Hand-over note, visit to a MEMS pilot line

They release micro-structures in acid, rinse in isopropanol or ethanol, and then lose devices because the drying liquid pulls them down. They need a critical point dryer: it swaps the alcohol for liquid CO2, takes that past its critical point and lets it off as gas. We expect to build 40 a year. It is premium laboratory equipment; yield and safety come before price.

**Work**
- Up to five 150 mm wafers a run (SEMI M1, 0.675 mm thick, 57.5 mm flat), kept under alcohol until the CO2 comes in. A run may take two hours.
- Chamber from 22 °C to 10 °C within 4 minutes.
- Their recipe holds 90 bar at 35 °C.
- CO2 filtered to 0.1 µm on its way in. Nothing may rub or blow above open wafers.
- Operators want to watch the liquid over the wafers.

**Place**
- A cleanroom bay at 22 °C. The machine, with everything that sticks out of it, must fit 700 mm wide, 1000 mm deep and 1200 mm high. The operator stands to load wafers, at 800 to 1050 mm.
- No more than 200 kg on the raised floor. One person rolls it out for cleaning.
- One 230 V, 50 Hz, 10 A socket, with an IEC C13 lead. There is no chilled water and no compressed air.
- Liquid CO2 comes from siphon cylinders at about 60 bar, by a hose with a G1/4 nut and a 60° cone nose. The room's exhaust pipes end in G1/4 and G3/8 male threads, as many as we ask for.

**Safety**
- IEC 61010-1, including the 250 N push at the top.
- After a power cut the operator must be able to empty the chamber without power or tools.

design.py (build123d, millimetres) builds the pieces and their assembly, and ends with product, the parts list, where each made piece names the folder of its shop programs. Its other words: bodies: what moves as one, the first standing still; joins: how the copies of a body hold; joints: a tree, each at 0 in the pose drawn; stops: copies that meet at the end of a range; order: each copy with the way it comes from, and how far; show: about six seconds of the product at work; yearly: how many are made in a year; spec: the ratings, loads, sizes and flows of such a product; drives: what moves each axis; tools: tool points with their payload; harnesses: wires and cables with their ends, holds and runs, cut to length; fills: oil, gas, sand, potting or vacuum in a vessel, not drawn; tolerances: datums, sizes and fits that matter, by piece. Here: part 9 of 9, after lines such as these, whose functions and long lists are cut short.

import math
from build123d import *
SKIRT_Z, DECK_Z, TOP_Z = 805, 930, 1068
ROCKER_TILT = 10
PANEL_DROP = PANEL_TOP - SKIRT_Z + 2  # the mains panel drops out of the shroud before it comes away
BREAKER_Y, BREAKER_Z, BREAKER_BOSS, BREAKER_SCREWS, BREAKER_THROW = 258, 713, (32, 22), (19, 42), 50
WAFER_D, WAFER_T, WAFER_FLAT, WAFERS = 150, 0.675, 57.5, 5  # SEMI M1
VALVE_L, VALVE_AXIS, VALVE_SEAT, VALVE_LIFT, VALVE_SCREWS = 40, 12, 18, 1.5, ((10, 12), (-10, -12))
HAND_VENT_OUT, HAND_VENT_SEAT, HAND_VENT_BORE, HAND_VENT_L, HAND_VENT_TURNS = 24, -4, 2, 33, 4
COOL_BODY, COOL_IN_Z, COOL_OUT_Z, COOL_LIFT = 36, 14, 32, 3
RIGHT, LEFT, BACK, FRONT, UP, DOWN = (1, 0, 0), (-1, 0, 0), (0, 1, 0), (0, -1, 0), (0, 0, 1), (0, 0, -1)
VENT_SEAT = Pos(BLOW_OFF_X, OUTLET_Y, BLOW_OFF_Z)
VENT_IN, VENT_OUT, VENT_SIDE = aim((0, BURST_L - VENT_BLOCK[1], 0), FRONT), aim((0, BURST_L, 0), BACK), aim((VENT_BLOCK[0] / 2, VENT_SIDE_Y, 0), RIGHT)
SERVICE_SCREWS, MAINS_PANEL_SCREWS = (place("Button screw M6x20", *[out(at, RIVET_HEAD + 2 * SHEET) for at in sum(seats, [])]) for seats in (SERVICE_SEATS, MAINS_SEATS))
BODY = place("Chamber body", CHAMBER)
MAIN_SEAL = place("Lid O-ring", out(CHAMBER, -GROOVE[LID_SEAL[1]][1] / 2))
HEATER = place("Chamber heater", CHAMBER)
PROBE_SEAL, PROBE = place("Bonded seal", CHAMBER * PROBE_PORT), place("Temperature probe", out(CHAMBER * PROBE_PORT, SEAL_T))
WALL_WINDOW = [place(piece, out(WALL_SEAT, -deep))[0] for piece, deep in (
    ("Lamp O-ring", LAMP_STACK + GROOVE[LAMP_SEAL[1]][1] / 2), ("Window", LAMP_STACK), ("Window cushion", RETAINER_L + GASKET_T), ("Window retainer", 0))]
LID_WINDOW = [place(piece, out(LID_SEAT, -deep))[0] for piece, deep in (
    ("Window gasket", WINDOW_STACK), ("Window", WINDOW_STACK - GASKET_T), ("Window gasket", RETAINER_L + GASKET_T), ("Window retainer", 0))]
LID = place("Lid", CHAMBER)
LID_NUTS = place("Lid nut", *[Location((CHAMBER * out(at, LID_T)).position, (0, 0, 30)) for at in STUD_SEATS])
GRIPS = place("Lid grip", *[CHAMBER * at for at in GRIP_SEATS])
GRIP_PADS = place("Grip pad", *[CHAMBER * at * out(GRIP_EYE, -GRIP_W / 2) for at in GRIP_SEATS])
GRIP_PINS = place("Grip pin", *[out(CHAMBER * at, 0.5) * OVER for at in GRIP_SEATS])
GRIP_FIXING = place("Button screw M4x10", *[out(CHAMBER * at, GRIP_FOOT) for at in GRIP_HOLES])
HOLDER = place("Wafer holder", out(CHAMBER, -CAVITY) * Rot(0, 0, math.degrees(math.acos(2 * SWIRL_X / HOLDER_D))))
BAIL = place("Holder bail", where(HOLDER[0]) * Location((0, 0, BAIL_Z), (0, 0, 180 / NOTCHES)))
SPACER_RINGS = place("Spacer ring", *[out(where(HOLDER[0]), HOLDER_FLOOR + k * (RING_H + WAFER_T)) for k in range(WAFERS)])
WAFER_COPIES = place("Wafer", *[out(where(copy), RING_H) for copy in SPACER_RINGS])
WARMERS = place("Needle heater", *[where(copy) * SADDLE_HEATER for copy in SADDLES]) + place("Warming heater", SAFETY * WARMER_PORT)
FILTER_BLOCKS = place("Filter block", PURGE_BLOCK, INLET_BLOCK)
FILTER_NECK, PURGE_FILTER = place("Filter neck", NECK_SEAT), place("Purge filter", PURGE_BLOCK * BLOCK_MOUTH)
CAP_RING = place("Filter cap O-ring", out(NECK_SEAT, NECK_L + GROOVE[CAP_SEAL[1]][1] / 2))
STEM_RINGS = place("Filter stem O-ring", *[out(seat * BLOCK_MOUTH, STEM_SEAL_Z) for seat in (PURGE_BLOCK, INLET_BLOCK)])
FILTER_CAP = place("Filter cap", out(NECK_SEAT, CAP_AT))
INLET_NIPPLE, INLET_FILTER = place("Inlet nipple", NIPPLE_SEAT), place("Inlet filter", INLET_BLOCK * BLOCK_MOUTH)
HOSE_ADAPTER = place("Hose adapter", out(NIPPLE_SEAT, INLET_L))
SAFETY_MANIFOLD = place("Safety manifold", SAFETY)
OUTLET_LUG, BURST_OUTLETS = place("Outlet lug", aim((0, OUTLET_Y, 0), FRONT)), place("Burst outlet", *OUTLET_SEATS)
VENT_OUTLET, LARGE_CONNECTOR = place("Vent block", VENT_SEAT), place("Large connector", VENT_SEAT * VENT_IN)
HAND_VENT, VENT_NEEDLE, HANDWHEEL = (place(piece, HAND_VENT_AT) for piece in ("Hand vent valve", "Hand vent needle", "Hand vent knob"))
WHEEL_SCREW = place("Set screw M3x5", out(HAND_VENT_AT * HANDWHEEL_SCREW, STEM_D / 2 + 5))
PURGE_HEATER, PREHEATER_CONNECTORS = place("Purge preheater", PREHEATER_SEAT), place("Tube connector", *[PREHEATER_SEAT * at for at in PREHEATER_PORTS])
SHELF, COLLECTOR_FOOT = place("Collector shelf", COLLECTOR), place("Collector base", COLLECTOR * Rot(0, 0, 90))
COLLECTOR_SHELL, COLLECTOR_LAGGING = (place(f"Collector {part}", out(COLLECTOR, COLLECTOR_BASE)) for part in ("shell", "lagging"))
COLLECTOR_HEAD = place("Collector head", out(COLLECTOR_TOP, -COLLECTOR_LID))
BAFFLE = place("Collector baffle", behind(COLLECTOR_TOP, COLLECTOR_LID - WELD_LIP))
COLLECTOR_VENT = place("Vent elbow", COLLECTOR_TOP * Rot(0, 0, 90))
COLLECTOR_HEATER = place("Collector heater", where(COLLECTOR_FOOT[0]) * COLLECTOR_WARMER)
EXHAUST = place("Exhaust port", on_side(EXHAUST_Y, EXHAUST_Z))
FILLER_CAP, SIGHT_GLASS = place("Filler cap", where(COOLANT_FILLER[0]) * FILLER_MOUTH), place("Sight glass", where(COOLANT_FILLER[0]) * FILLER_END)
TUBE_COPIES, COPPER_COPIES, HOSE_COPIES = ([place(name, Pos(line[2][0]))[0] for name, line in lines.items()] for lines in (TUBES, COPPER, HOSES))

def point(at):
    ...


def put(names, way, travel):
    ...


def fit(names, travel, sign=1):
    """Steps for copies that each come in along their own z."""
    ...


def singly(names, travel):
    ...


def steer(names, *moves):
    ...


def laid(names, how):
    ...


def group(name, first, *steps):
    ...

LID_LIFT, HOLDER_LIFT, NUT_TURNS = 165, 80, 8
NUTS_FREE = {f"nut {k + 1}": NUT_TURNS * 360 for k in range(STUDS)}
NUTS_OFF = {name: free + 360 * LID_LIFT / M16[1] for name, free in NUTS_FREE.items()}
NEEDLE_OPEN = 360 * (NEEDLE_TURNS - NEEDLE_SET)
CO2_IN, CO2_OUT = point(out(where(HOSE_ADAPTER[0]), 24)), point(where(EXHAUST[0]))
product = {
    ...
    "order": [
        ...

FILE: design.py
        steer(["@mains"], (0, 0, -PANEL_DROP), (0, 60, 0)), put(["@service side"], BACK, 80), *fit(MAINS_PANEL_SCREWS + SERVICE_SCREWS, 25),
        *fit(FILLER_CAP + HANDWHEEL, 20), *fit(WHEEL_SCREW, 12),

        *fit(MAIN_SEAL, 50),
        group("load", HOLDER, *laid(BAIL, "opened"), *[put([copy], UP, 30) for layer in zip(SPACER_RINGS, WAFER_COPIES) for copy in layer]), put(["@load"], UP, HOLDER_LIFT),
        group("closure", LID, *singly(LID_WINDOW, 20),
              *[step for k, grip in enumerate(GRIPS) for step in (group(f"grip {k + 1}", [grip], *singly([GRIP_PADS[k], GRIP_PINS[k]], 20)), put([f"@grip {k + 1}"], UP, 10))],
              *fit(GRIP_FIXING, 15)),
        put(["@closure"], UP, 50), *fit(LID_NUTS, 20),
    ],
    "show": [
        {"move": {"breaker": BREAKER_THROW, **{f"rocker {k + 1}": 2 * ROCKER_TILT for k in range(3)}}, "seconds": 0.4},
        {"move": {"cool valve": COOL_LIFT, "pump": 1440, "fan": 720, "slow fill valve": VALVE_LIFT, "slow fill needle": 360}, "seconds": 0.7},
        {"move": {"fill valve": VALVE_LIFT, "fill needle": 720, "purge valve": VALVE_LIFT, "purge needle": 360, "pump": 2880, "fan": 1440}, "seconds": 0.7},
        {"move": {"cool valve": 0, "slow fill valve": 0, "fill valve": 0, "purge valve": 0}, "seconds": 0.2},
        {"move": {"bleed valve": VALVE_LIFT, "bleed needle": 360}, "seconds": 0.5},
        {"move": {"bleed valve": 0, "drain lever": 90, **NUTS_FREE}, "seconds": 1.3},
        {"move": NUTS_OFF, "seconds": 0.5},
        {"move": {"lid": LID_LIFT}, "seconds": 0.8},
        {"move": {"bail": 90}, "seconds": 0.4},
        {"move": {"holder": HOLDER_LIFT}, "seconds": 0.8},
    ],
    "spec": {
        "grams": 148000,  # an estimate, with 3 kg of coolant
        "size": [None, None, TOP_Z], "volts": 230, "watts": 1520, "bar": 103, "wafer": WAFER_D, "range_c": [-15, 40],  # of the chamber
        "meets": ["CO2", "isopropanol", "ethanol"],
        "wetted": BODY + LID + HOLDER + BAIL + SPACER_RINGS + MAIN_SEAL + LID_WINDOW + WALL_WINDOW[:2] + SAFETY_MANIFOLD + FILTER_BLOCKS + FILTER_NECK + FILTER_CAP
                  + CAP_RING + STEM_RINGS + INLET_NIPPLE + HOSE_ADAPTER + TUBE_COPIES + PROBE + COLLECTOR_FOOT + COLLECTOR_SHELL + COLLECTOR_HEAD + BAFFLE
                  + COLLECTOR_VENT + HOSE_COPIES[-1:] + EXHAUST + BURST_OUTLETS + VENT_OUTLET,  # without the bought valves, filters and fittings
        "mates": [[HOLDER[0], "wafer pocket 150"], [WAFER_COPIES[-1], "wafer 150"], [HOSE_ADAPTER[0], "G1/4"], *[[outlet, "G1/4"] for outlet in BURST_OUTLETS], [VENT_OUTLET[0], "G3/8"]],
        "loads": [{"in": BODY[0], "bar": 103}],
        "hot": {HEATER[0]: 110, **dict.fromkeys(WARMERS + COLLECTOR_HEATER + PURGE_HEATER, 60)},  # as fitted, at full power
        "flows": [  # 103 bar stand between fill check valves and outlet needles; the inlet has 60, the exhaust none
            {"of": "CO2", "bar": 103, "in": CO2_IN, "out": CO2_OUT, "bore": 0.5, "shut": {"fill valve": 0, "purge valve": 0},
             "open": {"fill valve": VALVE_LIFT, "fill needle": NEEDLE_OPEN, "purge valve": VALVE_LIFT, "purge needle": NEEDLE_OPEN}},
            {"of": "CO2", "bar": 103, "in": CO2_IN, "out": CO2_OUT, "bore": 0.5, "shut": {"slow fill valve": 0, "bleed valve": 0},
             "open": {"slow fill valve": VALVE_LIFT, "slow fill needle": NEEDLE_OPEN, "bleed valve": VALVE_LIFT, "bleed needle": NEEDLE_OPEN}},
            {"of": "CO2", "bar": 103, "in": CO2_IN, "out": point(VENT_SEAT * VENT_OUT), "bore": 0.5, "shut": {"fill valve": 0, "hand vent": 0},
             "open": {"fill valve": VALVE_LIFT, "fill needle": NEEDLE_OPEN, "hand vent": 360 * HAND_VENT_TURNS}},
        ],
    },
}
